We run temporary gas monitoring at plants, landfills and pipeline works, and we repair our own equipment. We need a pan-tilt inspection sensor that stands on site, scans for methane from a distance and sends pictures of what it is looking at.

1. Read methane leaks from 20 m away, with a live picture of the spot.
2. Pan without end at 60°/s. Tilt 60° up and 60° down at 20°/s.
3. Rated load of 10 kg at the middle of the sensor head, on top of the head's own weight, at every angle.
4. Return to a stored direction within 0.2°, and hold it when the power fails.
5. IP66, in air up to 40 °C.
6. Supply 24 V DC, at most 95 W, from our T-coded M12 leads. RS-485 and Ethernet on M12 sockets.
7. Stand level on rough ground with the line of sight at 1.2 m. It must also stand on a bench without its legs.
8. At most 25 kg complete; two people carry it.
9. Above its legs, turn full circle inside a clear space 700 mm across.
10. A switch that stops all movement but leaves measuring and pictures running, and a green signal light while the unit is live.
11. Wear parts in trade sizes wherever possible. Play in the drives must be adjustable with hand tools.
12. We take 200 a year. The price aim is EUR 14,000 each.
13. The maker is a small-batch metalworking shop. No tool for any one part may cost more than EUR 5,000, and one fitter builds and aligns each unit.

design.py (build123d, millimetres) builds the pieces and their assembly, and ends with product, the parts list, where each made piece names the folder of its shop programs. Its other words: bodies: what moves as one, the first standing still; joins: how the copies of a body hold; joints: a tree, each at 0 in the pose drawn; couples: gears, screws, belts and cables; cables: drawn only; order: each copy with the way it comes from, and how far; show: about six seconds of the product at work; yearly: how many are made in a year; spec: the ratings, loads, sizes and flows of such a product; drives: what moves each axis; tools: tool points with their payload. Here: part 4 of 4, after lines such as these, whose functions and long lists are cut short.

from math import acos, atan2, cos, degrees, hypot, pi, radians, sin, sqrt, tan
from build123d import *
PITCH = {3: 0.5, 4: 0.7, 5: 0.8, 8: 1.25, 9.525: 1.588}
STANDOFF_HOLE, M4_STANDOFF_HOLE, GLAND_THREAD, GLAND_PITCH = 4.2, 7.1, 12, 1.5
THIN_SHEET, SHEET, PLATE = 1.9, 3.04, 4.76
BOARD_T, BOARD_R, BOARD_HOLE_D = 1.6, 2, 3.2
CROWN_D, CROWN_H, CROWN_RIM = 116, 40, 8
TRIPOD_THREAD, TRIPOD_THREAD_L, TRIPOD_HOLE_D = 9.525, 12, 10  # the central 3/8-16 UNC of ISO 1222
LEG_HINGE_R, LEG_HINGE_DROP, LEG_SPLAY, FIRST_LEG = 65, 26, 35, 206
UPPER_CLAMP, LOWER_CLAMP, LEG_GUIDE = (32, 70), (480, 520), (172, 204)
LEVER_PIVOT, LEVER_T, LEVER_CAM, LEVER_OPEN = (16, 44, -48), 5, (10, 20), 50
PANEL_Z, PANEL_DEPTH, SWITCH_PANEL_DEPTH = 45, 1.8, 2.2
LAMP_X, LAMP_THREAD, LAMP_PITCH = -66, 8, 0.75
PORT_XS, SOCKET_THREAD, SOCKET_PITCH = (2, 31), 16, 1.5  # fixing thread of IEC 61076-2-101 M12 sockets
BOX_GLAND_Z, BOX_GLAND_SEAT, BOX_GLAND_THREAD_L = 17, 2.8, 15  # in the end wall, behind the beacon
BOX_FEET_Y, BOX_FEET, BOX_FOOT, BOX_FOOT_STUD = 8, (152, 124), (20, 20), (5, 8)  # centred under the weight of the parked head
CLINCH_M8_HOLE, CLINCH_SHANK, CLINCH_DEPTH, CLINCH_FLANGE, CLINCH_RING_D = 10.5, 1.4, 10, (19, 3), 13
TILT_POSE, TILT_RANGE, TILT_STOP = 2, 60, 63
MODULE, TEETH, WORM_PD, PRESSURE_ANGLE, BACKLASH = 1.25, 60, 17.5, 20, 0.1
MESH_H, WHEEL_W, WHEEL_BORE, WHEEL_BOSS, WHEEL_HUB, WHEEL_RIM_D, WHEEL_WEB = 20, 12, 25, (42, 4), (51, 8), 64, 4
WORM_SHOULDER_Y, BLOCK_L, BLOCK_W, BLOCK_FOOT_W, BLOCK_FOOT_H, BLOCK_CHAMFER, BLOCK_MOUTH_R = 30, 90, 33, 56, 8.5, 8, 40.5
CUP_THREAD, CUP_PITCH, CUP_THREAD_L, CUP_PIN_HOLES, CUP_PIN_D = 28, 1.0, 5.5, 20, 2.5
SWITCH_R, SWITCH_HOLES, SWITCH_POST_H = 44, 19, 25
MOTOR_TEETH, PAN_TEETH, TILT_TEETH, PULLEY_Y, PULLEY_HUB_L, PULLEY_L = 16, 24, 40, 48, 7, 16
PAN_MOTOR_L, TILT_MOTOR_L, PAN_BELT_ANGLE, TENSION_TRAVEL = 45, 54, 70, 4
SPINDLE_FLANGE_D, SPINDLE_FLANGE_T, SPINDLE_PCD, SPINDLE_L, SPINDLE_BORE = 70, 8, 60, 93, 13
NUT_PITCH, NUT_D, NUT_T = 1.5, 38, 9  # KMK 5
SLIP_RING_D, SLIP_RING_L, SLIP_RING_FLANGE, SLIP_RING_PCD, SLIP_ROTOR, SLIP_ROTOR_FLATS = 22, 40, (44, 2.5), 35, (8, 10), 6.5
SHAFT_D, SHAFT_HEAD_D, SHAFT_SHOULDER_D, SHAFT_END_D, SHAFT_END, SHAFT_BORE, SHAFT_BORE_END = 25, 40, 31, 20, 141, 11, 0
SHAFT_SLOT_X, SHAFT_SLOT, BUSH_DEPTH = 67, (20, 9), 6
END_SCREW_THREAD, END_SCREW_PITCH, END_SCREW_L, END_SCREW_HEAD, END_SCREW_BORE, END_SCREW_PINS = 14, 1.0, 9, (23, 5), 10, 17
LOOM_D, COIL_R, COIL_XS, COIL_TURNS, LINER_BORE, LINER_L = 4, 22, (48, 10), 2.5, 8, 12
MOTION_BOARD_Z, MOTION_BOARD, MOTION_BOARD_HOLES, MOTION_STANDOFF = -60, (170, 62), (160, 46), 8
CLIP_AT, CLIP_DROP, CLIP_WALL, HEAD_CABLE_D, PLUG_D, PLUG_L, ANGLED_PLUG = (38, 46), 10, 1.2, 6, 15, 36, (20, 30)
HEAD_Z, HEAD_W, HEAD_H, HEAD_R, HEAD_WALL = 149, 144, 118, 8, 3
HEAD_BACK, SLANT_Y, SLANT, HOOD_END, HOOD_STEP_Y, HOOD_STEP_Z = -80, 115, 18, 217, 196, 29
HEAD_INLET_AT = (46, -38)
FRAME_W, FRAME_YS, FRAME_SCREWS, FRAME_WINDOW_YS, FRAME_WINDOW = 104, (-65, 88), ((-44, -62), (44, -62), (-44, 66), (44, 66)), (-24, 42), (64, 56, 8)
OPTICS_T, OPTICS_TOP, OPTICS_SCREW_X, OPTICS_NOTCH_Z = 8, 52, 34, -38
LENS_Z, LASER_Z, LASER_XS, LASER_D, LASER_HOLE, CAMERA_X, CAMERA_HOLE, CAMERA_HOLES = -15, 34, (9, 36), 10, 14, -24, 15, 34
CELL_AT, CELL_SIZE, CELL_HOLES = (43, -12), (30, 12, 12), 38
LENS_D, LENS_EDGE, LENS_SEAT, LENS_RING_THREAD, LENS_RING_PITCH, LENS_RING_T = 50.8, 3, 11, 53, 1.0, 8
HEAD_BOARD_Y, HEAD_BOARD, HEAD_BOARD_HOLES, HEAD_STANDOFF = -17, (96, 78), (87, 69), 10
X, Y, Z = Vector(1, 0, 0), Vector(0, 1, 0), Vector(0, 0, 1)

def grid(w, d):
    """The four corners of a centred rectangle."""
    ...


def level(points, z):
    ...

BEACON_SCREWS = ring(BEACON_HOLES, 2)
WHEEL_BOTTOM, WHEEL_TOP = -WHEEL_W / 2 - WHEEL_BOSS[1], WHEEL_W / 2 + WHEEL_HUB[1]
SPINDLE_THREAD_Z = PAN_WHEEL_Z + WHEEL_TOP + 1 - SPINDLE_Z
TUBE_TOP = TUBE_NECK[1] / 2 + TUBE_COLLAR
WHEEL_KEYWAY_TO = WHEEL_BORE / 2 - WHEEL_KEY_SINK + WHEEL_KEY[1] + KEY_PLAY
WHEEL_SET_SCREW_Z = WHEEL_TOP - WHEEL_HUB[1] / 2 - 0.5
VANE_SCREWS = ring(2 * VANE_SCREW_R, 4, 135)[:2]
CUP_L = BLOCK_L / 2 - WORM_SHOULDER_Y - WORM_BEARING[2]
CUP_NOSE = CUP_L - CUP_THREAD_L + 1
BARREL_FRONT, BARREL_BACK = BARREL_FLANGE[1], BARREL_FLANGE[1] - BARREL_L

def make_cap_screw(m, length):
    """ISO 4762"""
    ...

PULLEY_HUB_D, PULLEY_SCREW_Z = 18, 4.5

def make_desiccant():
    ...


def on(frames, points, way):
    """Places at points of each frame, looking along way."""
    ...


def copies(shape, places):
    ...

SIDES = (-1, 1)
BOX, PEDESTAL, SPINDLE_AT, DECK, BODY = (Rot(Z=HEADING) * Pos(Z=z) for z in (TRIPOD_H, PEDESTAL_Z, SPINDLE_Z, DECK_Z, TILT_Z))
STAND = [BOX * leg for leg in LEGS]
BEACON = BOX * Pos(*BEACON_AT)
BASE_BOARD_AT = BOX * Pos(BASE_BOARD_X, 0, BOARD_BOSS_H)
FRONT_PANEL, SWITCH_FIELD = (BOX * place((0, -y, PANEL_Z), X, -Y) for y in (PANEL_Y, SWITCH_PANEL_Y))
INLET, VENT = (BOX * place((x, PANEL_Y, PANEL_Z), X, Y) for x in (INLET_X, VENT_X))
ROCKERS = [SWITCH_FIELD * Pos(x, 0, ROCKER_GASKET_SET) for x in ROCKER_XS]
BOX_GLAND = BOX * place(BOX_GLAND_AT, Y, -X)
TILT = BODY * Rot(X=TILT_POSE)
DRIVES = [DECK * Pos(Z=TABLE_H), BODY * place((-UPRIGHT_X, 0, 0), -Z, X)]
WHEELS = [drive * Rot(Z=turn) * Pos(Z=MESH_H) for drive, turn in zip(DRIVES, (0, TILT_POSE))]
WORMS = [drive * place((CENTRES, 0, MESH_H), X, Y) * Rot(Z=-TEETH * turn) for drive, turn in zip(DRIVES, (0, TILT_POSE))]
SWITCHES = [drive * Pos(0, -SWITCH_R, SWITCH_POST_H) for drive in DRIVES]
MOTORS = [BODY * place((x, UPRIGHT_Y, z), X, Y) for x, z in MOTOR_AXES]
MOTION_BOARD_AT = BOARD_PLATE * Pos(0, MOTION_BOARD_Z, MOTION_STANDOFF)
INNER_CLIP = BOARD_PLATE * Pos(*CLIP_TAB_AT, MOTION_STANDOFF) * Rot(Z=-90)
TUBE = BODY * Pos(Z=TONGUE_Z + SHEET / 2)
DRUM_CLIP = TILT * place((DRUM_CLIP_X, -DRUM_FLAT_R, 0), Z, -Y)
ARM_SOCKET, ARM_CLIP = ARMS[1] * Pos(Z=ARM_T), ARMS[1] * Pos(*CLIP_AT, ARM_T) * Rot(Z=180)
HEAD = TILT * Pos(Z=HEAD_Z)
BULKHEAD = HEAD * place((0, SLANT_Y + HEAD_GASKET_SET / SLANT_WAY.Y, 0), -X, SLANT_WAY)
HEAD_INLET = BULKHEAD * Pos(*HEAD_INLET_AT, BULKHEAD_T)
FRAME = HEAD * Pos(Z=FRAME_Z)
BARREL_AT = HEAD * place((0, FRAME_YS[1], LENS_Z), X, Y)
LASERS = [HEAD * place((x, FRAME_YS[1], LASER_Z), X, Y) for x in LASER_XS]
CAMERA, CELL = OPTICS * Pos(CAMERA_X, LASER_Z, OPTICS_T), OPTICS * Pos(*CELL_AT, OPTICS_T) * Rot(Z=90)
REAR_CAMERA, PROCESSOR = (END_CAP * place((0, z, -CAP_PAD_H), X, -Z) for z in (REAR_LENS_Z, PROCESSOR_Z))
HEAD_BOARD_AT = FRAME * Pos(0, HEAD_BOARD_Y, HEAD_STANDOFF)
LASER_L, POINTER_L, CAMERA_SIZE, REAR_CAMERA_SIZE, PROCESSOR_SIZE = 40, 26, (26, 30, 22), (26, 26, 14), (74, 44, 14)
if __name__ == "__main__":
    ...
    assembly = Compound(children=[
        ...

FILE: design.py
        *copies(make_cap_screw(3, 6), on([HEAD_BOARD_AT], level(grid(*HEAD_BOARD_HOLES), BOARD_T), Z)),  # Head board screw
        FRAME * Pos(FRAME_SCREWS[1][0], FRAME_WINDOW_YS[1] + 1, PLATE) * make_desiccant(),  # Desiccant-1
    ])


# ---------------------------------------------------------------- product

def some(name, *numbers):
    return [f"{name}-{n}" for n in numbers]


def every(name, count):
    return some(name, *range(1, count + 1))


def made(name, material, finish, **more):
    return {name: {"folder": name.lower().replace(" ", "_"), "material": material, "finish": finish, **more}}


def bought(name, what, finish=None, grams=None, **more):
    return {name: {"bought": what, **({"finish": finish} if finish else {}), **({"grams": grams} if grams else {}), **more}}


def thread(male, d, pitch, start, way, length):
    return {"male": male, "d": d, "pitch": pitch, "from": list(start), "to": list(Vector(start) + way * length)}


def tapped(m, points, way, depth):
    return [thread(False, m, PITCH[m], p, way, depth) for p in points]


def spot(frame, point=(0, 0, 0)):
    return [round(v, 3) for v in (frame * Pos(*point)).position]


def aim(frame, way=Z):
    return [round(v, 5) for v in (frame * Pos(*Vector(way).normalized())).position - frame.position]


def put(names, way, travel, **more):
    return {"put": [names] if isinstance(names, str) else names, "from": list(way), "travel": travel, **more}


def first(*names):
    return {"put": list(names)}


def group(name, *steps):
    return {"group": name, "steps": list(steps)}


WHITE, BLUE, BLACK = "#e6e9ec paint", "#151c45 paint", "#141414 paint"
AL, AL_SHEET, AL_CAST, AL_PROFILE, STAINLESS = "aluminium 6061-T6", "aluminium 5052-H32", "aluminium A356", "aluminium 6063-T6", "stainless steel 303"
TRIPOD, SIGNAL_LAMP = "video tripod, twin carbon tubes, 100 kg, with flat top plate, friction hinges and lever locks", "signal beacon 24 V 2 W, green LED, IP66"
SLIP_RING = "capsule slip ring 22 mm, 12 ways of 2 A, rotor with driving flats"
ANGULAR_BEARING, CORDSET = "angular contact ball bearing 7000 A, 10x26x8", "M12 cordset, 8 poles, shielded, IP67"
PAN_STEPPER, TILT_STEPPER = "stepper motor NEMA 23, 1.8 deg, 0.6 N m, 2 A, 0.7 ohm, 2.1 mH", "stepper motor NEMA 23, 1.8 deg, 1.0 N m, 2 A, 1.1 ohm, 3.8 mH"
WHEEL_THREADS = tapped(4, [(WHEEL_HUB[0] / 2, 0, WHEEL_SET_SCREW_Z)], -X, WHEEL_HUB[0] / 2 - WHEEL_KEYWAY_TO) + tapped(3, level(VANE_SCREWS, WHEEL_TOP), -Z, 6)
PULLEY_THREADS = tapped(3, [(PULLEY_HUB_D / 2, 0, PULLEY_SCREW_Z)], -X, 5)
SOCKET_THREADS = [thread(True, SOCKET_THREAD, SOCKET_PITCH, (0, 0, 0), -Z, 10)]
DARK = "blackened steel"

# Screws, panel fittings, preload cups, end screw and lens ring go in with medium threadlocker, which also seals the threads that are open to the weather.
# The worm blocks are packed with polyglycol worm-gear grease, and the O-rings go in with silicone grease; a bead of sealant closes each place where a cover gasket crosses one.
PIECES = {
    **made("Base box", AL_CAST, BLACK), **made("Box lid", AL_SHEET, BLACK), **made("Beacon bracket", AL_SHEET, "#4a4f4c paint"),
    **made("Base board", "FR4", "green plastic"), **made("Motion board", "FR4", "green plastic"), **made("Head board", "FR4", "green plastic"),
    **made("Pedestal", AL_CAST, WHITE),
    **made("Pan spindle", STAINLESS, "stainless steel", threads=[thread(True, WHEEL_BORE, NUT_PITCH, (0, 0, SPINDLE_L), -Z, SPINDLE_L - SPINDLE_THREAD_Z)]),
    **made("Pan hub", AL, "aluminium"), **made("Deck", AL, WHITE), **made("Bearing spacer", AL, "aluminium"), **made("Lead tube", "acetal (POM)", "white plastic"),
    **made("Worm", "alloy steel 42CrMo4", "steel"), **made("Vane", "stainless steel 304", "stainless steel"),
    **made("Worm block", AL, "aluminium", threads=[thread(False, CUP_THREAD, CUP_PITCH, (0, s * BLOCK_L / 2, MESH_H), -s * Y, CUP_THREAD_L) for s in SIDES]),
    **made("Preload cup", STAINLESS, "stainless steel", threads=[thread(True, CUP_THREAD, CUP_PITCH, (0, 0, CUP_L), -Z, CUP_L - CUP_NOSE)]),
    **made("Motor plate", AL_SHEET, "aluminium"), **made("Board plate", AL_SHEET, "aluminium"), **made("Stop arm", AL, "aluminium"), **made("Laser holder", AL, "black anodised aluminium"),
    **made("Upright", AL, "aluminium"), **made("Seal carrier", AL, "aluminium"), **made("Wheel spacer", AL, "aluminium"), **made("Tilt hub", STAINLESS, "stainless steel"),
    **made("Tilt shaft", STAINLESS, "stainless steel", threads=[thread(False, END_SCREW_THREAD, END_SCREW_PITCH, (0, 0, SHAFT_END), -Z, END_SCREW_L)]),
    **made("End screw", "brass C360", "brass", threads=[thread(True, END_SCREW_THREAD, END_SCREW_PITCH, (0, 0, -END_SCREW_L), Z, END_SCREW_L - 2)]),
    **made("Front cover", AL_CAST, WHITE), **made("Rear cover", AL_CAST, WHITE),
    **made("Arch gasket", "rubber EPDM", "black rubber"), **made("Side gasket", "rubber EPDM", "black rubber"), **made("Lid gasket", "foam", "black rubber"),
    **made("Loom drum", "acetal (POM)", "white plastic"), **made("Top shim", "stainless steel 304", "stainless steel"), **made("Thermal pad", "silicone", "light grey rubber"),
    **made("Left arm", AL, WHITE), **made("Right arm", AL, WHITE), **made("Top plate", AL, WHITE), **made("Cheek", AL, WHITE), **made("Head spacer", AL, "black anodised aluminium"),
    **made("Head shell", AL_PROFILE, WHITE), **made("Hood", AL_PROFILE, BLUE), **made("End cap", AL, WHITE), **made("Bulkhead", AL, WHITE),
    **made("Cap gasket", "silicone", "light grey rubber"), **made("Bulkhead gasket", "rubber EPDM", "black rubber"),
    **made("Window ring", AL_SHEET, "black anodised aluminium"), **made("Head frame", AL_SHEET, "aluminium"), **made("Optics plate", AL, "black anodised aluminium"),
    **made("Lens barrel", AL, "black anodised aluminium", threads=[thread(False, LENS_RING_THREAD, LENS_RING_PITCH, (0, 0, BARREL_FRONT), -Z, 6)]),
    **made("Lens ring", AL, "black anodised aluminium", threads=[thread(True, LENS_RING_THREAD, LENS_RING_PITCH, (0, 0, LENS_RING_T), -Z, LENS_RING_T - 3)]),

    **bought("Tripod", TRIPOD, "#18181a paint", 650), **bought("Tripod leg", TRIPOD, "#18181a paint", 600), **bought("Lower leg", TRIPOD, "#18181a paint", 350),
    **bought("Leg lever", TRIPOD, "#9c3a24 plastic", 15),
    **bought("Tripod screw", "tie-down knob of the tripod, 3/8-16, with steel ballast eye", "black plastic", 55,
             threads=[thread(True, TRIPOD_THREAD, PITCH[TRIPOD_THREAD], (0, 0, -CROWN_H - TRIPOD_THREAD_L), Z, TRIPOD_THREAD_L + 6)]),
    **bought("Beacon base", SIGNAL_LAMP, "white plastic", 50, threads=tapped(4, level(BEACON_SCREWS, 0), Z, 9)),
    **bought("Beacon lens", SIGNAL_LAMP, "#12e884 plastic", 30), **bought("Beacon cap", SIGNAL_LAMP, "white plastic", 40),
    **bought("Status lamp", "panel LED lamp M8, 24 V 20 mA, IP67", "white plastic", 6, threads=[thread(True, LAMP_THREAD, LAMP_PITCH, (0, 0, 0), -Z, 8)]),
    **bought("Data socket", "M12 panel socket, 4 poles, IP67, fixing thread M16x1.5", DARK, 14, threads=SOCKET_THREADS),
    **bought("Power inlet", "M12 panel plug, T-coded, 63 V 12 A, IP67, fixing thread M16x1.5", "nickel", 18, threads=SOCKET_THREADS),
    **bought("Rocker switch", "sealed rocker switch for a 2 mm panel, 24 V 10 A, IP67", "black plastic", 6),
    **bought("Rocker gasket", "closed-cell foam panel gasket 17 x 24 x 2 for the rocker", "black rubber", 0.1, material="foam"),
    **bought("Vent", "membrane vent M12x1.5, IP68", "black plastic", 2, threads=[thread(True, GLAND_THREAD, GLAND_PITCH, (0, 0, 0), -Z, 6)]),
    **bought("Arm socket", "M12 panel socket, 8 poles, IP67, fixing thread M16x1.5", "nickel", 14, threads=[*SOCKET_THREADS, thread(False, 12, 1, (0, 0, 2), -Z, 9)]),
    **bought("Head inlet", "M12 panel plug, 8 poles, IP67, fixing thread M16x1.5", "nickel", 18, threads=[*SOCKET_THREADS, thread(True, 12, 1, (0, 0, 14), -Z, 10)]),
    **bought("Arm plug", "angled plug of an " + CORDSET, "black plastic", 14, threads=[thread(True, 12, 1, (0, 0, -6), Z, 8)]),
    **bought("Head plug", "straight end of an " + CORDSET, "black plastic", 12, threads=[thread(False, 12, 1, (0, 0, 4), Z, 10)]),
    **bought("Rating plate", "self-adhesive aluminium rating plate 56 x 24 x 0.5", "#dfe3e2 paint", 2),
    **bought("Cable gland", "cable gland M12x1.5, long thread, IP68", "black plastic", 5, material="PA6",
             threads=[thread(True, GLAND_THREAD, GLAND_PITCH, (0, 0, 0), -Z, BOX_GLAND_THREAD_L)]),
    **bought("Box foot", "rubber buffer 20 x 20 with a steel stud M5x8", "black rubber", 12, threads=[thread(True, BOX_FOOT_STUD[0], PITCH[BOX_FOOT_STUD[0]], (0, 0, 0), -Z, BOX_FOOT_STUD[1])]),
    **bought("Clinch nut", "blind self-clinching nut M8 with sealing flange", "stainless steel", 11, threads=tapped(8, [(0, 0, -CLINCH_SHANK)], Z, CLINCH_DEPTH)),
    **bought("Slip ring", SLIP_RING, "black plastic", 30), **bought("Slip ring rotor", SLIP_RING, "black plastic", 8),
    **bought("Pan bearing inner", "ball bearing 6007-2RS", "steel", 55), **bought("Pan bearing outer", "ball bearing 6007-2RS", "steel", 100),
    **bought("Tilt bearing inner", "BEARING 6005"), **bought("Tilt bearing outer", "BEARING 6005"),
    **bought("Worm bearing inner", ANGULAR_BEARING, "steel", 6), **bought("Worm bearing outer", ANGULAR_BEARING, "steel", 13),
    **bought("Worm wheel", "throated worm wheel, CuSn12, module 1.25, 60 teeth, for a single-start right-hand worm of 17.5, with finished bore, keyway and tapped holes", "bronze", 454,
             material="phosphor bronze", threads=WHEEL_THREADS),
    **bought("Pan seal", "radial shaft seal DIN 3760 AS 42x65x7", "black rubber", 21, material="rubber NBR"),

    **bought("Tilt seal", "radial shaft seal DIN 3760 AS 40x52x7", "black rubber", 11, material="rubber NBR"),
    **bought("Deck seal", "O-ring 245x2, silicone", "black rubber", 3, material="silicone"),
    **bought("Flange seal", "O-ring 171x2, EPDM", "black rubber", 2, material="rubber EPDM"),
    **bought("Sleeve O-ring", "ORING 47x2"), **bought("Window O-ring", "ORING 56x2"), **bought("Hub O-ring", "ORING 67x1.5"), **bought("Arm O-ring", "ORING 37x1.5"),
    **bought("Nut O-ring", "ORING 13x1.5"), **bought("Tilt shim", "shim ring DIN 988 25x35, chosen between 0.7 and 1.3", "steel", 3.7),
    **bought("Sealing washer", "bonded washer 4.1x7x1, stainless with a nitrile lip", "stainless steel", 0.2), **bought("Gasket stop", "spacer 4.3x6x8, stainless", "stainless steel", 0.9),
    **bought("Lock nut", "self-locking shaft nut KMK 5, M25x1.5", "steel", 36, threads=[thread(False, WHEEL_BORE, NUT_PITCH, (0, 0, 0), Z, NUT_T)]),
    **bought("Wheel key", "parallel key DIN 6885 A 8x7x20", "steel", 8), **bought("Stop key", "parallel key DIN 6885 A 8x7x20", "steel", 8),
    **bought("Hub key", "low parallel key DIN 6885-3 A 6x4x14", "steel", 2.4),
    **bought("Dowel", "ISO2338 4x12"), **bought("Arm dowel", "ISO2338 4x12", "stainless steel"), **bought("Stop peg", "ISO2338 10x24"), **bought("Block dowel", "pull dowel ISO 8735 6x16", "steel", 3),
    **bought("Switch post", "hex spacer M3x25, male and female", "brass", 5, threads=[thread(True, 3, PITCH[3], (0, 0, 0), -Z, 5.5), *tapped(3, [(0, 0, SWITCH_POST_H)], -Z, 8)]),
    **bought("Home switch", "slotted optical switch, 5 mm slot, 5 V 20 mA", "black plastic", 4),
    **bought("Pan motor", PAN_STEPPER, "#26282b paint", 390), **bought("Pan rotor", PAN_STEPPER, "steel", 130),
    **bought("Tilt motor", TILT_STEPPER, "#26282b paint", 490), **bought("Tilt rotor", TILT_STEPPER, "steel", 180),
    **bought("Motor pulley", "timing pulley 3GT, 16 teeth, bore 6.35", "aluminium", 7, threads=PULLEY_THREADS),
    **bought("Pan pulley", "timing pulley 3GT, 24 teeth, bore 8, one flange", "aluminium", 11, threads=PULLEY_THREADS),
    **bought("Tilt pulley", "timing pulley 3GT, 40 teeth, bore 8, one flange", "aluminium", 29, threads=PULLEY_THREADS),
    **bought("Pan belt", "timing belt 171-3GT-6", "black rubber", 3, material="rubber CR"), **bought("Tilt belt", "timing belt 183-3GT-6", "black rubber", 3, material="rubber CR"),
    **bought("Motion standoff", "STANDOFF M3x8"), **bought("Head standoff", "STANDOFF M3x10"), **bought("Clip standoff", "STANDOFF M4x8"),
    **bought("Cable bush", "split oval grommet for a slot of 20 x 9", "black rubber", 1, material="rubber NBR"), **bought("Loom liner", "cable bush 8x10x12", "white plastic", 0.4, material="PA6"),
    **bought("Cable clip", "P-clip 6 mm", "black plastic", 1, material="PA6"), **bought("Loom clip", "P-clip 4 mm", "black plastic", 1, material="PA6"),
    **bought("Small window", "smoked glass window 60 x 34 x 2", "#101014 plastic", 10, material="glass"),
    **bought("Laser window", "coated glass window 96 x 23 x 2", "clear", 11, material="glass"),
    **bought("Main window", "coated glass window 60 x 3", "clear", 21, material="glass"),
    **bought("Receiving lens", "plano-convex lens 50.8, f 75", "clear", 33, material="glass"),
    **bought("Filter", "band-pass filter 1654 nm, 12.5 x 2", "#5a3a80 plastic", 1, material="glass"),
    **bought("Photodiode", "InGaAs photodiode TO-5, 3 mm chip", "nickel", 1),
    **bought("Laser", "DFB laser module 1654 nm 10 mW with driver, cooler loop, collimator and 1 % fibre tap, 5 V", "brass", 20),
    **bought("Reference cell", "fibre-coupled sealed methane reference cell with InGaAs photodiode", "nickel", 14),
    **bought("Pointer", "laser pointer module 520 nm 1 mW, 5 V", "brass", 12),
    **bought("Camera", "camera module with 16 mm lens, 5 V 1 W", "black plastic", 45), **bought("Rear camera", "camera module with 4 mm lens, 5 V 1 W", "black plastic", 25),
    **bought("Processor", "video and network processor module, 5 V 4 W", "#2a2c30 paint", 70),
    **bought("Desiccant", "silica gel pack 5 g", "white plastic", 5),
    **bought("Block washer", "ISO7089 M5"), **bought("Motor washer", "ISO7089 M4"), **bought("Lid washer", "spacer washer 4.3x7x2, stainless", "stainless steel", 0.4),
    **{name: {"bought": size, "finish": finish} for finish, screws in {
        "stainless steel": {
            "Base board screw": "ISO4762 M3x6", "Beacon screw": "ISO7380 M4x12", "Lid screw": "ISO10642 M4x16", "Flange screw": "ISO10642 M8x20",
            "Spindle screw": "ISO10642 M5x16", "Slip ring screw": "ISO4762 M3x8", "Hub screw": "ISO4762 M4x12", "Vane screw": "ISO7380 M3x6", "Switch screw": "ISO4762 M3x8",
            "Block screw": "ISO4762 M5x16", "Motor screw": "ISO4762 M4x16", "Motor nut": "ISO10511 M4", "Plate screw": "ISO4762 M4x10", "Holder screw": "ISO4762 M3x12", "Motion board screw": "ISO4762 M3x6",
            "Upright screw": "ISO4762 M5x20", "Carrier screw": "ISO10642 M4x20", "Cheek screw": "ISO10642 M5x20", "Clip screw": "ISO7380 M4x10", "Module screw": "ISO7380 M3x5",
            "Hood screw": "ISO4762 M4x35", "Frame screw": "ISO7380 M4x8", "Optics screw": "ISO10642 M4x12", "Barrel screw": "ISO4762 M3x12", "Head board screw": "ISO4762 M3x6"},
        "black stainless steel": {
            "Wheel set screw": "ISO4026 M4x8", "Pulley set screw": "ISO4026 M3x5", "Stop set screw": "ISO4026 M4x5",
            "Laser set screw": "ISO4026 M3x8", "Aiming screw": "ISO4026 M3x8", "Cover screw": "ISO4762 M4x30", "Rim screw": "ISO10642 M4x10",
            "Left arm screw": "ISO4762 M4x20", "Right arm screw": "ISO4762 M4x16", "Top plate screw": "ISO4762 M4x16", "Head screw": "ISO4762 M4x20", "Cap screw": "ISO4762 M4x14", "Ring screw": "ISO7380 M3x8"},
    }.items() for name, size in screws.items()},
}

BODIES = {
    "base": [],
    "body": ["Pan hub-1", *every("Pan bearing outer", 2), "Pan seal-1", "Deck-1", "Hub O-ring-1", *every("Hub screw", 4), "Deck seal-1", *every("Dowel", 4),
             "Slip ring rotor-1", "Lead tube-1", *every("Switch post", 4), *every("Home switch", 2), *every("Switch screw", 4),
             *every("Worm block", 2), *every("Block dowel", 2), *every("Worm bearing outer", 4), *every("Preload cup", 4), *every("Block washer", 8), *every("Block screw", 8),
             "Pan belt-1", "Tilt belt-1", "Pan motor-1", "Tilt motor-1", *every("Motor washer", 8), *every("Motor screw", 8), *every("Motor nut", 8), "Motor plate-1", "Board plate-1", *every("Plate screw", 8),
             *every("Motion standoff", 6), "Motion board-1", *every("Motion board screw", 6), "Clip standoff-1", "Loom clip-1", "Clip screw-2",
             *every("Upright", 2), *every("Upright screw", 4), *every("Tilt bearing outer", 2), *every("Seal carrier", 2), *every("Carrier screw", 8), *every("Tilt seal", 2),
             *every("Sleeve O-ring", 2), *every("Stop peg", 2), "Front cover-1", "Rear cover-1", "Arch gasket-1", *every("Side gasket", 2), *every("Gasket stop", 6),
             *every("Cover screw", 6), *every("Rim screw", 8)],
    "head": ["Tilt shaft-1", *every("Tilt bearing inner", 2), "Wheel spacer-1", "Worm wheel-2", "Wheel key-2", "Wheel set screw-2", "Vane-2", *some("Vane screw", 3, 4),
             "Stop key-1", "Stop arm-1", "Stop set screw-1", *every("Arm dowel", 4), "Arm socket-1", "Arm plug-1", "Head inlet-1", "Head plug-1",
             "Hub key-1", "Tilt hub-1", "Arm O-ring-1", "End screw-1", "Cable bush-1", "Left arm-1", "Right arm-1", *every("Left arm screw", 6), *every("Right arm screw", 4),
             "Tilt shim-1", "Loom liner-1", "Loom drum-1", "Loom clip-2", "Clip screw-3", *every("Top shim", 2), *every("Sealing washer", 8), "Top plate-1", *every("Top plate screw", 4), *every("Cheek", 2),
             *every("Cheek screw", 4), *every("Head spacer", 6), *every("Head screw", 6), "Cable clip-1", "Clip screw-1",
             "Head shell-1", "End cap-1", "Cap gasket-1", *every("Cap screw", 4), "Small window-1", "Rear camera-1", "Processor-1", "Camera-1", "Reference cell-1", *every("Module screw", 8),
             "Bulkhead-1", "Bulkhead gasket-1", "Main window-1", *every("Window O-ring", 2), "Window ring-1", *every("Ring screw", 4), "Laser window-1", "Hood-1", *every("Hood screw", 4),
             "Head frame-1", *every("Frame screw", 4), "Optics plate-1", *every("Optics screw", 2), "Lens barrel-1", *every("Barrel screw", 4), "Receiving lens-1", "Lens ring-1",
             "Filter-1", "Photodiode-1", "Laser-1", "Pointer-1", *every("Laser holder", 2), *every("Laser set screw", 2), *every("Aiming screw", 6), *every("Holder screw", 6),
             *every("Head standoff", 4), "Head board-1", *every("Head board screw", 4), "Desiccant-1", "Thermal pad-1"],
    "pan worm": ["Worm-1", *some("Worm bearing inner", 1, 2), "Pan pulley-1", "Pulley set screw-1"],
    "tilt worm": ["Worm-2", *some("Worm bearing inner", 3, 4), "Tilt pulley-1", "Pulley set screw-2"],
    "pan rotor": ["Pan rotor-1", "Motor pulley-1", "Pulley set screw-3"],
    "tilt rotor": ["Tilt rotor-1", "Motor pulley-2", "Pulley set screw-4"],
    **{f"{body} {k}": [f"{piece}-{k}"] for k in (1, 2, 3) for body, piece in (("leg", "Tripod leg"), ("lower leg", "Lower leg"), ("lever", "Leg lever"))},
}

JOINS = [
    *[[nut, "Box lid-1", "press"] for nut in every("Clinch nut", 4)],
    *[[rocker, "Base box-1", "snap"] for rocker in every("Rocker switch", 2)],
    *[pair for k in (1, 2) for pair in (
        [f"Pan bearing outer-{k}", "Pan hub-1", "press"], [f"Tilt bearing outer-{k}", f"Upright-{k}", "press"], [f"Tilt seal-{k}", f"Seal carrier-{k}", "press"])],
    ["Pan seal-1", "Pan hub-1", "press"], ["Tilt bearing inner-1", "Tilt shaft-1", "press"],
    *[[f"Worm bearing inner-{k}", f"Worm-{(k + 1) // 2}", "press"] for k in (1, 2, 3, 4)],
    *[[dowel, "Deck-1", "press"] for dowel in [*every("Dowel", 4), "Block dowel-1"]],
    *[[pin, seat_in, "press"] for pins, seat_in in ((["Block dowel-2"], "Upright-1"), (every("Stop peg", 2), "Upright-2"), (some("Arm dowel", 1, 2), "Tilt shaft-1"),
                                                    (some("Arm dowel", 3, 4), "Tilt hub-1"), (every("Gasket stop", 6), "Rear cover-1")) for pin in pins],
    ["Cable bush-1", "Tilt shaft-1", "press"], ["Loom liner-1", "End screw-1", "press"],
    *[[standoff, "Board plate-1", "press"] for standoff in [*every("Motion standoff", 6), "Clip standoff-1"]],
    *[[standoff, "Head frame-1", "press"] for standoff in every("Head standoff", 4)],
    *[[f"Head spacer-{k}", f"Cheek-{(k + 2) // 3}", "press"] for k in range(1, 7)],
    ["Small window-1", "End cap-1", "glue"], ["Laser window-1", "Bulkhead-1", "glue"],  # bonded with silicone
    ["Rating plate-1", "Pedestal-1", "glue"], *[[gasket, "Rear cover-1", "glue"] for gasket in ("Arch gasket-1", *every("Side gasket", 2))],  # self-adhesive
    ["Filter-1", "Lens barrel-1", "glue"], ["Photodiode-1", "Lens barrel-1", "glue"], ["Desiccant-1", "Head frame-1", "glue"],
]

RIGHT, REAR, AHEAD, ABOVE, OUTWARD = (Vector(aim(*of)) for of in ((BODY, X), (BODY, Y), (HEAD, Y), (HEAD, Z), (BULKHEAD, Z)))


def worm_set(k, name, *more):
    """The worm with its bearings, slid into its block and shut in by the cups."""
    ends = [(2 * k - 1, REAR), (2 * k, -REAR)]
    return [group(f"worm {k}", first(f"Worm-{k}"), *[put([f"Worm bearing inner-{n}", f"Worm bearing outer-{n}"], way, 40) for n, way in ends]),
            group(name, first(f"Worm block-{k}"), put(f"@worm {k}", REAR, 90), *[put(f"Preload cup-{n}", way, 30) for n, way in ends], *more)]


def fit_drive(k, name):
    """Vane, home switch and worm set of one axis, round its wheel.

    The worm slides into mesh before the dowel goes in. The block is swung on it until the wheel's tightest place has its backlash, and screwed down; wear is taken up in the same way.
    """
    up, out, pair, four = aim(DRIVES[k - 1]), aim(DRIVES[k - 1], X), (2 * k - 1, 2 * k), range(4 * k - 3, 4 * k + 1)
    return [put(f"Wheel set screw-{k}", aim(WHEELS[k - 1], X), 12), put(f"Vane-{k}", up, 215), put(some("Vane screw", *pair), up, 10),
            put(some("Switch post", *pair), up, 30), {"put": [f"Home switch-{k}"], "path": [list(-REAR * 10), list(Vector(up) * 40)]}, put(some("Switch screw", *pair), up, 12),
            {"put": [f"@{name}"], "path": [list(Vector(out) * 8), list(Vector(up) * 60)]}, put(f"Block dowel-{k}", up, 40),
            put(some("Block washer", *four), up, 35), put(some("Block screw", *four), up, 35)]


def fit_pulley(k, name):
    return [put(name, REAR, 25), put(f"Pulley set screw-{k}", aim(WORMS[k - 1], X), 10)]


def laser_set(k, name, source):
    three = range(3 * k - 2, 3 * k + 1)
    return [group(name, first(f"Laser holder-{k}"), put(source, AHEAD, 50), put(f"Laser set screw-{k}", ABOVE, 12), put(some("Aiming screw", *three), AHEAD, 12)),
            put(f"@{name}", AHEAD, 45), put(some("Holder screw", *three), AHEAD, 16)]


# "opened" O-rings are stretched over their piece, and "wound" belts are laid over their pulleys with the motors slid inward
# The plugs of the slip ring and of the arm's loom go end first through spindle and shaft; the body is wired and run before its covers close, and the head is plugged in last.
# The head's optics are aimed outside the shell, with the bulkhead beside them on its lead; the bulkhead closes first, and the lead's loop is drawn back through the open rear end.
ORDER = [
    first("Tripod-1", *every("Tripod leg", 3), *every("Lower leg", 3), *every("Leg lever", 3)),
    group("box", first("Base box-1"), put("Base board-1", Z, 70), put(every("Base board screw", 4), Z, 70),
          put(every("Rocker gasket", 2), -REAR, 10), put(["Status lamp-1", *every("Data socket", 2), *every("Rocker switch", 2)], -REAR, 25),
          put(["Power inlet-1", "Vent-1"], REAR, 20), put("Cable gland-1", -RIGHT, 18), put(every("Box foot", 4), -Z, 12),
          put("Beacon bracket-1", -Z, 10), put(some("Beacon screw", 3, 4), -Z, 12), put(["Beacon base-1", "Beacon lens-1", "Beacon cap-1"], Z, 80), put(some("Beacon screw", 1, 2), -Z, 12)),
    put("@box", Z, 40), put("Tripod screw-1", -Z, 60), put("Lid gasket-1", Z, 5), put(every("Lid washer", 8), Z, 5),
    group("lid", first("Box lid-1"), put(every("Nut O-ring", 4), -Z, 5), put(every("Clinch nut", 4), -Z, 10)),
    put("@lid", Z, 20), put(every("Lid screw", 8), Z, 15),
    group("pedestal", first("Pedestal-1"), put("Rating plate-1", -RIGHT, 5), put("Pan spindle-1", Z, 45), put(every("Spindle screw", 4), -Z, 20),
          put(["Slip ring-1", "Slip ring rotor-1"], -Z, 65), put(every("Slip ring screw", 3), -Z, 20), put("Flange seal-1", -Z, 5)),
    put("@pedestal", Z, 20), put(every("Flange screw", 4), Z, 25),
    group("deck", first("Pan hub-1"), put(["Pan bearing inner-1", "Pan bearing outer-1"], -Z, 30), put("Pan seal-1", -Z, 12), put("Bearing spacer-1", Z, 32),
          put(["Pan bearing inner-2", "Pan bearing outer-2"], Z, 20),
          {"put": ["Hub O-ring-1"], "in_place": "opened"}, put("Deck-1", Z, 30), put(every("Hub screw", 4), -Z, 35), put(every("Dowel", 4), Z, 15), {"put": ["Deck seal-1"], "in_place": "opened"}),
    put("@deck", Z, 90), put("Wheel key-1", RIGHT, 8), put("Worm wheel-1", Z, 40), put("Lock nut-1", Z, 15),
    *worm_set(1, "pan worm set", *fit_pulley(1, "Pan pulley-1")), *fit_drive(1, "pan worm set"), put("Lead tube-1", Z, 60),
    *[group(name, first(f"Upright-{k}"), put([f"Tilt bearing inner-{k}", f"Tilt bearing outer-{k}"], s * RIGHT, 20), *pegs,
            group(f"carrier {k}", first(f"Seal carrier-{k}"), put(f"Tilt seal-{k}", -s * RIGHT, 12), {"put": [f"Sleeve O-ring-{k}"], "in_place": "opened"}),
            put(f"@carrier {k}", s * RIGHT, 10), put(some("Carrier screw", *range(4 * k - 3, 4 * k + 1)), s * RIGHT, 25))
      for k, s, name, pegs in ((1, -1, "left upright", []), (2, 1, "right upright", [put(every("Stop peg", 2), -RIGHT, 20)]))],
    *worm_set(2, "tilt worm set"),
    group("shaft", first("Tilt shaft-1"), put(some("Arm dowel", 1, 2), -RIGHT, 15)),
    group("hub", first("Tilt hub-1"), put(some("Arm dowel", 3, 4), RIGHT, 15), {"put": ["Arm O-ring-1"], "in_place": "opened"}),
    group("tilt axle", first("@left upright"), put("@shaft", -RIGHT, 300), put("Wheel spacer-1", RIGHT, 250), put("Wheel key-2", -ABOVE, 10),
          put("Worm wheel-2", RIGHT, 245), *fit_drive(2, "tilt worm set"),
          put("Loom drum-1", RIGHT, 145), put("Stop key-1", -ABOVE, 10), put("Stop arm-1", RIGHT, 70), put("Stop set screw-1", -ABOVE, 10),
          put("Hub key-1", -ABOVE, 10), put("@right upright", RIGHT, 60)),
    put("@tilt axle", Z, 60), put(every("Upright screw", 4), Z, 30),
    put("Tilt shim-1", RIGHT, 35), put("@hub", RIGHT, 40), put("End screw-1", RIGHT, 22), put("Loom liner-1", RIGHT, 25),
    group("motors", first("Motor plate-1"), put(["Pan motor-1", "Pan rotor-1"], -REAR, 30), put(["Tilt motor-1", "Tilt rotor-1"], -REAR, 30), put(every("Motor screw", 8), -REAR, 60),
          put(every("Motor washer", 8), REAR, 12), put(every("Motor nut", 8), REAR, 12), put(every("Motor pulley", 2), REAR, 25), put(some("Pulley set screw", 3, 4), RIGHT, 10)),
    put("@motors", REAR, 100), put(every("Plate screw", 4), REAR, 15), *fit_pulley(2, "Tilt pulley-1"), {"put": ["Pan belt-1", "Tilt belt-1"], "in_place": "wound"},
    put("Left arm-1", -RIGHT, 10), put(every("Left arm screw", 6), -RIGHT, 25),
    group("right arm", first("Right arm-1"), put("Arm socket-1", RIGHT, 20)),
    put("@right arm", RIGHT, 15), put(every("Sealing washer", 4), RIGHT, 5), put(every("Right arm screw", 4), RIGHT, 25),
    put("Cable bush-1", AHEAD, 15), put("Loom clip-2", -AHEAD, 10), put("Clip screw-3", -AHEAD, 14),
    group("controller", first("Board plate-1"), put([*every("Motion standoff", 6), "Clip standoff-1"], REAR, 12), put("Motion board-1", -REAR, 10), put(every("Motion board screw", 6), -REAR, 10)),
    put("@controller", -REAR, 40), put(some("Plate screw", 5, 6, 7, 8), -REAR, 15), put("Loom clip-1", -REAR, 10), put("Clip screw-2", -REAR, 14),
    group("rear half", first("Rear cover-1"), put(every("Gasket stop", 6), -REAR, 12), put(["Arch gasket-1", *every("Side gasket", 2)], -REAR, 12)),
    put("@rear half", REAR, 90), put("Front cover-1", -REAR, 90), put(every("Cover screw", 6), -REAR, 80),
    *[put(some("Rim screw", 2 * k + 1, 2 * k + 2), way, 15) for k, way in enumerate((-REAR, REAR, -RIGHT, RIGHT))],
    group("receiver", first("Lens barrel-1"), put("Filter-1", AHEAD, 85), put("Photodiode-1", -AHEAD, 10), put("Receiving lens-1", AHEAD, 20), put("Lens ring-1", AHEAD, 15)),
    group("optics", first("Head frame-1"), put(every("Head standoff", 4), -ABOVE, 14), put("Head board-1", ABOVE, 10), put(every("Head board screw", 4), ABOVE, 10),
          put("Optics plate-1", ABOVE, 20), put(every("Optics screw", 2), -ABOVE, 15), put(["Camera-1", "Reference cell-1"], -AHEAD, 22), put(some("Module screw", 5, 6, 7, 8), -AHEAD, 25),
          put("@receiver", AHEAD, 90), put(every("Barrel screw", 4), AHEAD, 15), put("Thermal pad-1", AHEAD, 10),
          *laser_set(1, "laser", "Laser-1"), *laser_set(2, "pointer", "Pointer-1"), put("Desiccant-1", ABOVE, 20)),
    group("cap", first("End cap-1"), put("Small window-1", -AHEAD, 8), put(["Rear camera-1", "Processor-1"], AHEAD, 12), put(every("Module screw", 4), AHEAD, 20), put("Cap gasket-1", AHEAD, 25)),
    group("bulkhead", first("Bulkhead-1"), put(["Window O-ring-1", "Laser window-1", "Head inlet-1"], OUTWARD, 18), put("Main window-1", OUTWARD, 10), put("Window O-ring-2", OUTWARD, 10),
          put("Window ring-1", OUTWARD, 10), put(every("Ring screw", 4), OUTWARD, 12), put("Bulkhead gasket-1", -OUTWARD, 10)),
    *[group(name, first(f"Cheek-{k}"), put(some("Head spacer", 3 * k - 2, 3 * k - 1, 3 * k), -s * RIGHT, 12)) for k, s, name in ((1, -1, "left cheek"), (2, 1, "right cheek"))],
    group("sensor head", first("Head shell-1"), put("@optics", AHEAD, 200), put(some("Sealing washer", 5, 6, 7, 8), -ABOVE, 5), put(every("Frame screw", 4), -ABOVE, 12),
          put("@bulkhead", AHEAD, 15), put("Hood-1", AHEAD, 60), put(every("Hood screw", 4), AHEAD, 115), put("@cap", -AHEAD, 25), put(every("Cap screw", 4), -AHEAD, 20),
          put("@left cheek", -RIGHT, 10), put(every("Head screw", 3), -RIGHT, 30), put("@right cheek", RIGHT, 10), put(some("Head screw", 4, 5, 6), RIGHT, 30),
          put("Top plate-1", -ABOVE, 10), put(every("Cheek screw", 4), -ABOVE, 25)),
    put("@sensor head", ABOVE, 30), put(every("Top shim", 2), ABOVE, 15), put(every("Top plate screw", 2), -RIGHT, 25), put(some("Top plate screw", 3, 4), RIGHT, 25),
    put("Head plug-1", OUTWARD, 15), put(["Arm plug-1", "Cable clip-1"], RIGHT, 14), put("Clip screw-1", RIGHT, 14),
]

# Sockets of the boards: (x, y) on each, but x alone on the motion board, where they line the top edge; all plugs are keyed JST housings, and like ones on a board have a like pin-out
BASE_SOCKETS = {"inlet": (4, 44), "main": (14, -43), "drive": (-4, -43), "slip ring": (-27, 24), "RS-485": (-27, -4), "Ethernet": (-27, -24), "lamp": (-15, -24), "beacon": (-15, 24)}
MOTION_SOCKETS = {"tilt switch": -44, "head": -22, "tilt motor": 13, "slip ring": 35, "pan switch": 55.5, "pan motor": 68}
HEAD_SOCKETS = {"body": (-42, 8), "laser": (19, 25), "pointer": (34, 25), "reference": (42, 10), "photodiode": (-4, 3), "processor": (42, -17)}
PLUG_H = BOARD_T + 7


def cable(d, *stops, finish="black rubber"):
    """stops: (body, frame, point, heading)"""
    return {"d": d, "finish": finish, "through": [[body, spot(frame, point), aim(frame, way)] for body, frame, point, way in stops]}


def base_socket(name, aside=0):
    x, y = BASE_SOCKETS[name]
    return "base", BASE_BOARD_AT, (x, y + aside, PLUG_H), -Z


def head_socket(name):
    return "head", HEAD_BOARD_AT, (*HEAD_SOCKETS[name], PLUG_H), -Z


def motion_socket(name):
    return "body", MOTION_BOARD_AT, (MOTION_SOCKETS[name], MOTION_BOARD[1] / 2, BOARD_T + 3), -Y


def over_plate(name, reach):
    """Up behind the board plate, over its edge and down into a socket."""
    x, top = MOTION_SOCKETS[name], MOTION_BOARD[1] / 2 + 5
    return ("body", MOTION_BOARD_AT, (x, top, BOARD_T + 3 - 2 * reach), Y), ("body", MOTION_BOARD_AT, (x, top + reach, BOARD_T + 3 - reach), Z), \
        ("body", MOTION_BOARD_AT, (x, top, BOARD_T + 3), -Y), motion_socket(name)


def coil():
    """The loom's spiral round the drum, from below it to above it; tilting by 60 degrees changes its radius by 7 %."""
    count = round(4 * COIL_TURNS)
    step = (COIL_XS[1] - COIL_XS[0]) / count
    return [(*(("head", TILT) if 2 * k < count else ("body", BODY)), (COIL_XS[0] + k * step, COIL_R * sin(a), -COIL_R * cos(a)), (step / (COIL_R * pi / 2), cos(a), sin(a)))
            for k in range(count + 1) for a in [k * pi / 2]]


# Rails
#   24 V, 3.9 A: power inlet > base board (6 A self-resetting fuse, reverse-polarity transistor, suppressor) > main rocker. The return takes two slip ring ways of 2 A.
#   24 V logic, 0.9 A: from the main rocker through a 1.5 A self-resetting fuse to lamp, beacon and one slip ring way > motion board > loom > arm socket > head cable > head inlet > head board.
#   24 V drives, 3 A: from the main rocker through the drive-stop rocker and two slip ring ways; it feeds the stepper drivers only, so this rocker stops both axes and the worms hold them.
#   5 V, 0.5 A on the motion board: controller, transceiver, home switches.  5 V, 2 A on the head board: laser, pointer, amplifiers, processor, cameras.
# Loads
#   Pan and tilt motor: one driver each on the motion board, 1.6 A a phase running and 2 A at the peak, four cores of 0.5 mm2.  No brakes: the worms lock themselves.
#   Each driver reports a stall to the controller, which stops and homes again; stored positions are always approached from the same side.
#   The controller counts its steps from home and keeps the tilt within its range, short of the stops.
#   Pan and tilt home switch: inputs of the controller, three cores each.  Beacon and status lamp: base board, two cores each.
#   RS-485 and Ethernet: data sockets > base board > slip ring > motion board > loom > head cable > head board > processor.
#   Laser (supply, enable, sweep, cooler set-point, thermistor), pointer: head board.  Both cameras: processor.
# The loom is a high-flex PUR spiral cord of eight cores, heat-set so that it keeps its turns; a clip grips it at each end of the spiral.
# The leads of slip ring, head inlet, processor and camera have loops, so that they are plugged with their joint held open.
CABLES = [
    cable(4, ("base", INLET, (0, 0, -14), -Z), ("base", BOX, (50, 50, PANEL_Z), X), base_socket("inlet"), finish="red plastic"),
    *[cable(4, ("base", at, (0, 0, -18), -Z), base_socket(name), finish="red plastic") for at, name in zip(ROCKERS, ("drive", "main"))],
    cable(4, ("base", FRONT_PANEL, (PORT_XS[0], 0, -14), -Z), ("base", BOX, (28, -26, PANEL_Z), X + Y), base_socket("RS-485"), finish="grey plastic"),
    cable(4, ("base", FRONT_PANEL, (PORT_XS[1], 0, -14), -Z), ("base", BOX, (42, -44, PANEL_Z), (1, 2, 0)), base_socket("Ethernet"), finish="blue plastic"),
    *[cable(1.5, ("base", FRONT_PANEL, (LAMP_X + s, 0, -14), -Z), ("base", BOX, (-30, -40 - s, 54), X), ("base", BOX, (42, -28 - s, 56), X), base_socket("lamp", -s), finish=colour)
      for s, colour in zip(SIDES, ("red plastic", "black plastic"))],
    cable(5, ("base", SPINDLE_AT, (0, 0, -SLIP_RING_FLANGE[1]), -Z), ("base", BOX, (-26, -8, 56), (-1, -0.3, -0.2)), ("base", BOX, (-70, -16, 50), -X), ("base", BOX, (-94, 6, 50), Y),
          ("base", BOX, (-70, 28, 52), X), ("base", BOX, (24, 24, 56), X), base_socket("slip ring"), finish="grey plastic"),
    cable(4, ("base", BEACON, (0, 0, 0), -Z), ("base", BEACON, (0, 0, -8), -Z), ("base", BEACON, (-13, 24, -40), (-1, 2, 0)), ("base", BEACON, (-18, 50, -22), (0.4, 0.7, 1)),
          ("base", BEACON, (-4, 64, 0), (0.3, 0.1, 1)), ("base", BEACON, (2, 50, 17), (0.3, -1, 0.1)), ("base", BOX_GLAND, (0, 0, 22), -Z),
          ("base", BOX_GLAND, (0, 0, -BOX_GLAND_THREAD_L), -Z), ("base", BOX, (-56, 26, 30), (1, 0.4, 0.2)), ("base", BOX, (40, 34, 40), X), base_socket("beacon")),
    cable(5, ("body", SPINDLE_AT, (0, 0, SLIP_RING_L + SLIP_ROTOR[1]), Z), ("body", TUBE, (0, 0, TUBE_TOP), Z), ("body", BODY, (18, -12, -54), (1, -0.6, 1.4)),
          *over_plate("slip ring", 17), finish="grey plastic"),
    cable(4, ("body", MOTORS[0], (0, 0, -PAN_MOTOR_L - 4), -Z), *over_plate("pan motor", 14)),
    cable(4, ("body", MOTORS[1], (0, 0, -TILT_MOTOR_L - 4), -Z), ("body", BODY, (-12, -32, -44), X), *over_plate("tilt motor", 14)),
    cable(3, ("body", SWITCHES[0], (0, 2, 16), Z), ("body", BODY, (28, -38, -62), X + Z), *over_plate("pan switch", 11), finish="grey plastic"),
    cable(3, ("body", SWITCHES[1], (0, 0, 16), Z), motion_socket("tilt switch"), finish="grey plastic"),
    cable(LOOM_D, ("head", ARM_SOCKET, (0, 0, -14), -Z), ("head", TILT, (SHAFT_SLOT_X + 11, 0, 0), -X), ("head", TILT, (SHAFT_SLOT_X - 2, 12, 0), (-0.1, 1, 0)),
          ("head", TILT, (SHAFT_SLOT_X - 4, 27, 15), (-0.1, 0, 1)), ("head", TILT, (SHAFT_SLOT_X - 7, 11, 30), (-0.15, -1, 0)),
          *[("head", DRUM_CLIP, (x, -CLIP_DROP, LOOM_D / 2 + CLIP_WALL), -X) for x in (5, -5)], *coil(),
          ("body", BODY, (7, -24, 21), (-0.25, -1, -0.1)), ("body", BODY, (-10, -48, 13), (-1, -0.8, -0.6)),
          *[("body", INNER_CLIP, (x, -CLIP_DROP, LOOM_D / 2 + CLIP_WALL), X) for x in (-5, 5)], motion_socket("head")),
    cable(HEAD_CABLE_D, ("head", HEAD_INLET, (0, 0, PLUG_L + 4), Z), ("head", HEAD, (-HEAD_INLET_AT[0], HOOD_END - 7, -HEAD_H / 2 + 6), -Z), ("head", HEAD, (-HEAD_INLET_AT[0], 190, -90), (0.1, -1, -0.8)),
          ("head", TILT, (10, 156, 38), (1, -0.2, 0)), ("head", TILT, (120, 128, 44), (1, -0.6, 0.2)),
          *[("head", ARM_CLIP, (x, -CLIP_DROP, HEAD_CABLE_D / 2 + CLIP_WALL), X) for x in (-24, 5)], ("head", ARM_SOCKET, (0, ANGLED_PLUG[1], ANGLED_PLUG[0]), -Y)),
    cable(LOOM_D, ("head", HEAD_INLET, (0, 0, -14), -Z), ("head", HEAD, (-47, 84, OPTICS_NOTCH_Z), -Y), ("head", HEAD, (-52, 40, -6), (-0.1, -1, 0.8)),
          ("head", HEAD, (-58, -30, 30), -Y), ("head", HEAD, (-57, -52, 10), -Z), ("head", HEAD, (-50, -32, -10), (0.4, 1, 0)), head_socket("body")),
    *[cable(3, ("head", at, (0, 0, -length), -Z), ("head", HEAD, (HEAD_SOCKETS[name][0], 16, LASER_Z - 16), (0, -1, -1.4)), head_socket(name), finish="grey plastic")
      for at, length, name in zip(LASERS, (LASER_L, POINTER_L), ("laser", "pointer"))],
    cable(1, ("head", LASERS[0], (2, 2.5, -LASER_L), -Z), ("head", HEAD, (27, 28, 13), X - Z), ("head", CELL, (8, 0, CELL_SIZE[2]), -Z), finish="yellow plastic"),
    cable(2, ("head", CELL, (-8, 0, CELL_SIZE[2]), Z), ("head", HEAD, (43, 10, -18), -Y), head_socket("reference"), finish="grey plastic"),
    cable(2, ("head", BARREL_AT, (0, 0, BARREL_BACK - 4), -Z), head_socket("photodiode"), finish="grey plastic"),
    cable(4, ("head", PROCESSOR, (28, -8, PROCESSOR_SIZE[2]), Z), ("head", HEAD, (24, -26, -6), Y + Z / 3), ("head", HEAD, (24, -6, 18), Z), ("head", HEAD, (34, -26, 40), -Y),
          ("head", HEAD, (44, -44, 18), -Z), head_socket("processor"), finish="grey plastic"),
    cable(3, ("head", CAMERA, (0, 0, CAMERA_SIZE[2]), Z), ("head", HEAD, (-30, -24, 42), -Y), ("head", HEAD, (-36, -38, 29), -Z), ("head", HEAD, (-36, -20, 16), Y), ("head", HEAD, (-26, -2, 5), -Z),
          ("head", HEAD, (CAMERA_X, -22, -6), -Y), ("head", PROCESSOR, (CAMERA_X, -14, PROCESSOR_SIZE[2]), -Z)),
    cable(3, ("head", REAR_CAMERA, (0, 0, REAR_CAMERA_SIZE[2]), Z), ("head", REAR_CAMERA, (0, 16, REAR_CAMERA_SIZE[2] + 16), Y), ("head", PROCESSOR, (0, -13, PROCESSOR_SIZE[2]), -Z)),
]

LEG_FOLD, LEG_TRAVEL = LEG_SPLAY - 2, (UPPER_CLAMP[1] - LEG_GUIDE[0], LOWER_CLAMP[0] - LEG_GUIDE[1])


def leg_joints(k, at):
    """With the box taken off, a leg folds in for carrying; with its lever open it slides, which sets the height and levels the top plate."""
    leg, lower, lever = f"leg {k}", f"lower leg {k}", f"lever {k}"
    return [{"name": leg, "type": "hinge", "on": "base", "moves": leg, "at": spot(at), "axis": aim(at, Y), "range": [0, LEG_FOLD],
             "holds_by": [f"Tripod leg-{k}", "Tripod-1"]},
            {"name": lever, "type": "hinge", "on": leg, "moves": lever, "at": spot(at, LEVER_PIVOT), "axis": aim(at), "range": [0, LEVER_OPEN],
             "holds_by": [f"Leg lever-{k}", f"Tripod leg-{k}"]},
            {"name": lower, "type": "slide", "on": leg, "moves": lower, "at": spot(at), "axis": aim(at, -Z), "range": list(LEG_TRAVEL),
             "after": {lever: LEVER_OPEN}, "holds_by": [f"Lower leg-{k}", f"Tripod leg-{k}"]}]


WORM_EFFICIENCY = 0.3  # with cold or worn grease, at a friction of 0.16
PAN_RUNNING, TILT_RUNNING = 0.4, 0.5  # shares of the holding torque that are rated at those speeds
PAN_PEAK, TILT_PEAK = (torque * TEETH * teeth / MOTOR_TEETH * WORM_EFFICIENCY for torque, teeth in ((0.6, PAN_TEETH), (1.0, TILT_TEETH)))

product = {
    "name": "Pan-tilt inspection sensor head",
    "yearly": 200,
    "pieces": PIECES,
    "bodies": BODIES,
    "joins": JOINS,
    "joints": [
        {"name": "pan", "type": "hinge", "on": "base", "moves": "body", "at": spot(DECK), "axis": list(Z)},
        {"name": "tilt", "type": "hinge", "on": "body", "moves": "head", "at": spot(BODY), "axis": list(RIGHT), "range": [-TILT_RANGE - TILT_POSE, TILT_RANGE - TILT_POSE]},
        *[{"name": f"{axis} {shaft}", "type": "hinge", "on": "body", "moves": f"{axis} {shaft}", "at": spot(at), "axis": list(REAR)}
          for shaft, places in (("worm", WORMS), ("rotor", MOTORS)) for axis, at in zip(("pan", "tilt"), places)],
        *[joint for k, at in enumerate(STAND, 1) for joint in leg_joints(k, at)],
    ],
    "couples": [
        {"follows": "pan worm", "drive": "pan", "ratio": TEETH, "between": ["Worm-1", "Worm wheel-1"]},
        {"follows": "tilt worm", "drive": "tilt", "ratio": -TEETH, "between": ["Worm-2", "Worm wheel-2"]},
        {"follows": "pan rotor", "drive": "pan worm", "between": ["Motor pulley-1", "Pan pulley-1"], "belt": "Pan belt-1"},
        {"follows": "tilt rotor", "drive": "tilt worm", "between": ["Motor pulley-2", "Tilt pulley-1"], "belt": "Tilt belt-1"},
    ],
    "drives": [
        {"joint": "pan", "by": ["Pan motor-1", "Pan rotor-1"], "rated": round(PAN_PEAK * PAN_RUNNING), "peak": int(PAN_PEAK), "speed": 60},
        {"joint": "tilt", "by": ["Tilt motor-1", "Tilt rotor-1"], "rated": round(TILT_PEAK * TILT_RUNNING), "peak": int(TILT_PEAK), "speed": 20},
    ],
    "tools": [{"on": "Head shell-1", "at": spot(HEAD), "payload_kg": 10}],
    "cables": CABLES,
    "order": ORDER,
    "show": [{"light": True, "seconds": 0.5}, {"move": {"pan": -50, "tilt": 28}, "seconds": 1.5}, {"move": {"pan": 40, "tilt": 0}, "seconds": 1.5},
             {"move": {"pan": 140, "tilt": -34}, "seconds": 1.8}, {"move": {"pan": 250, "tilt": 0}, "seconds": 1.9}],
    "spec": {"grams": 19000, "volts": 24, "watts": 95, "ip": 66},
}
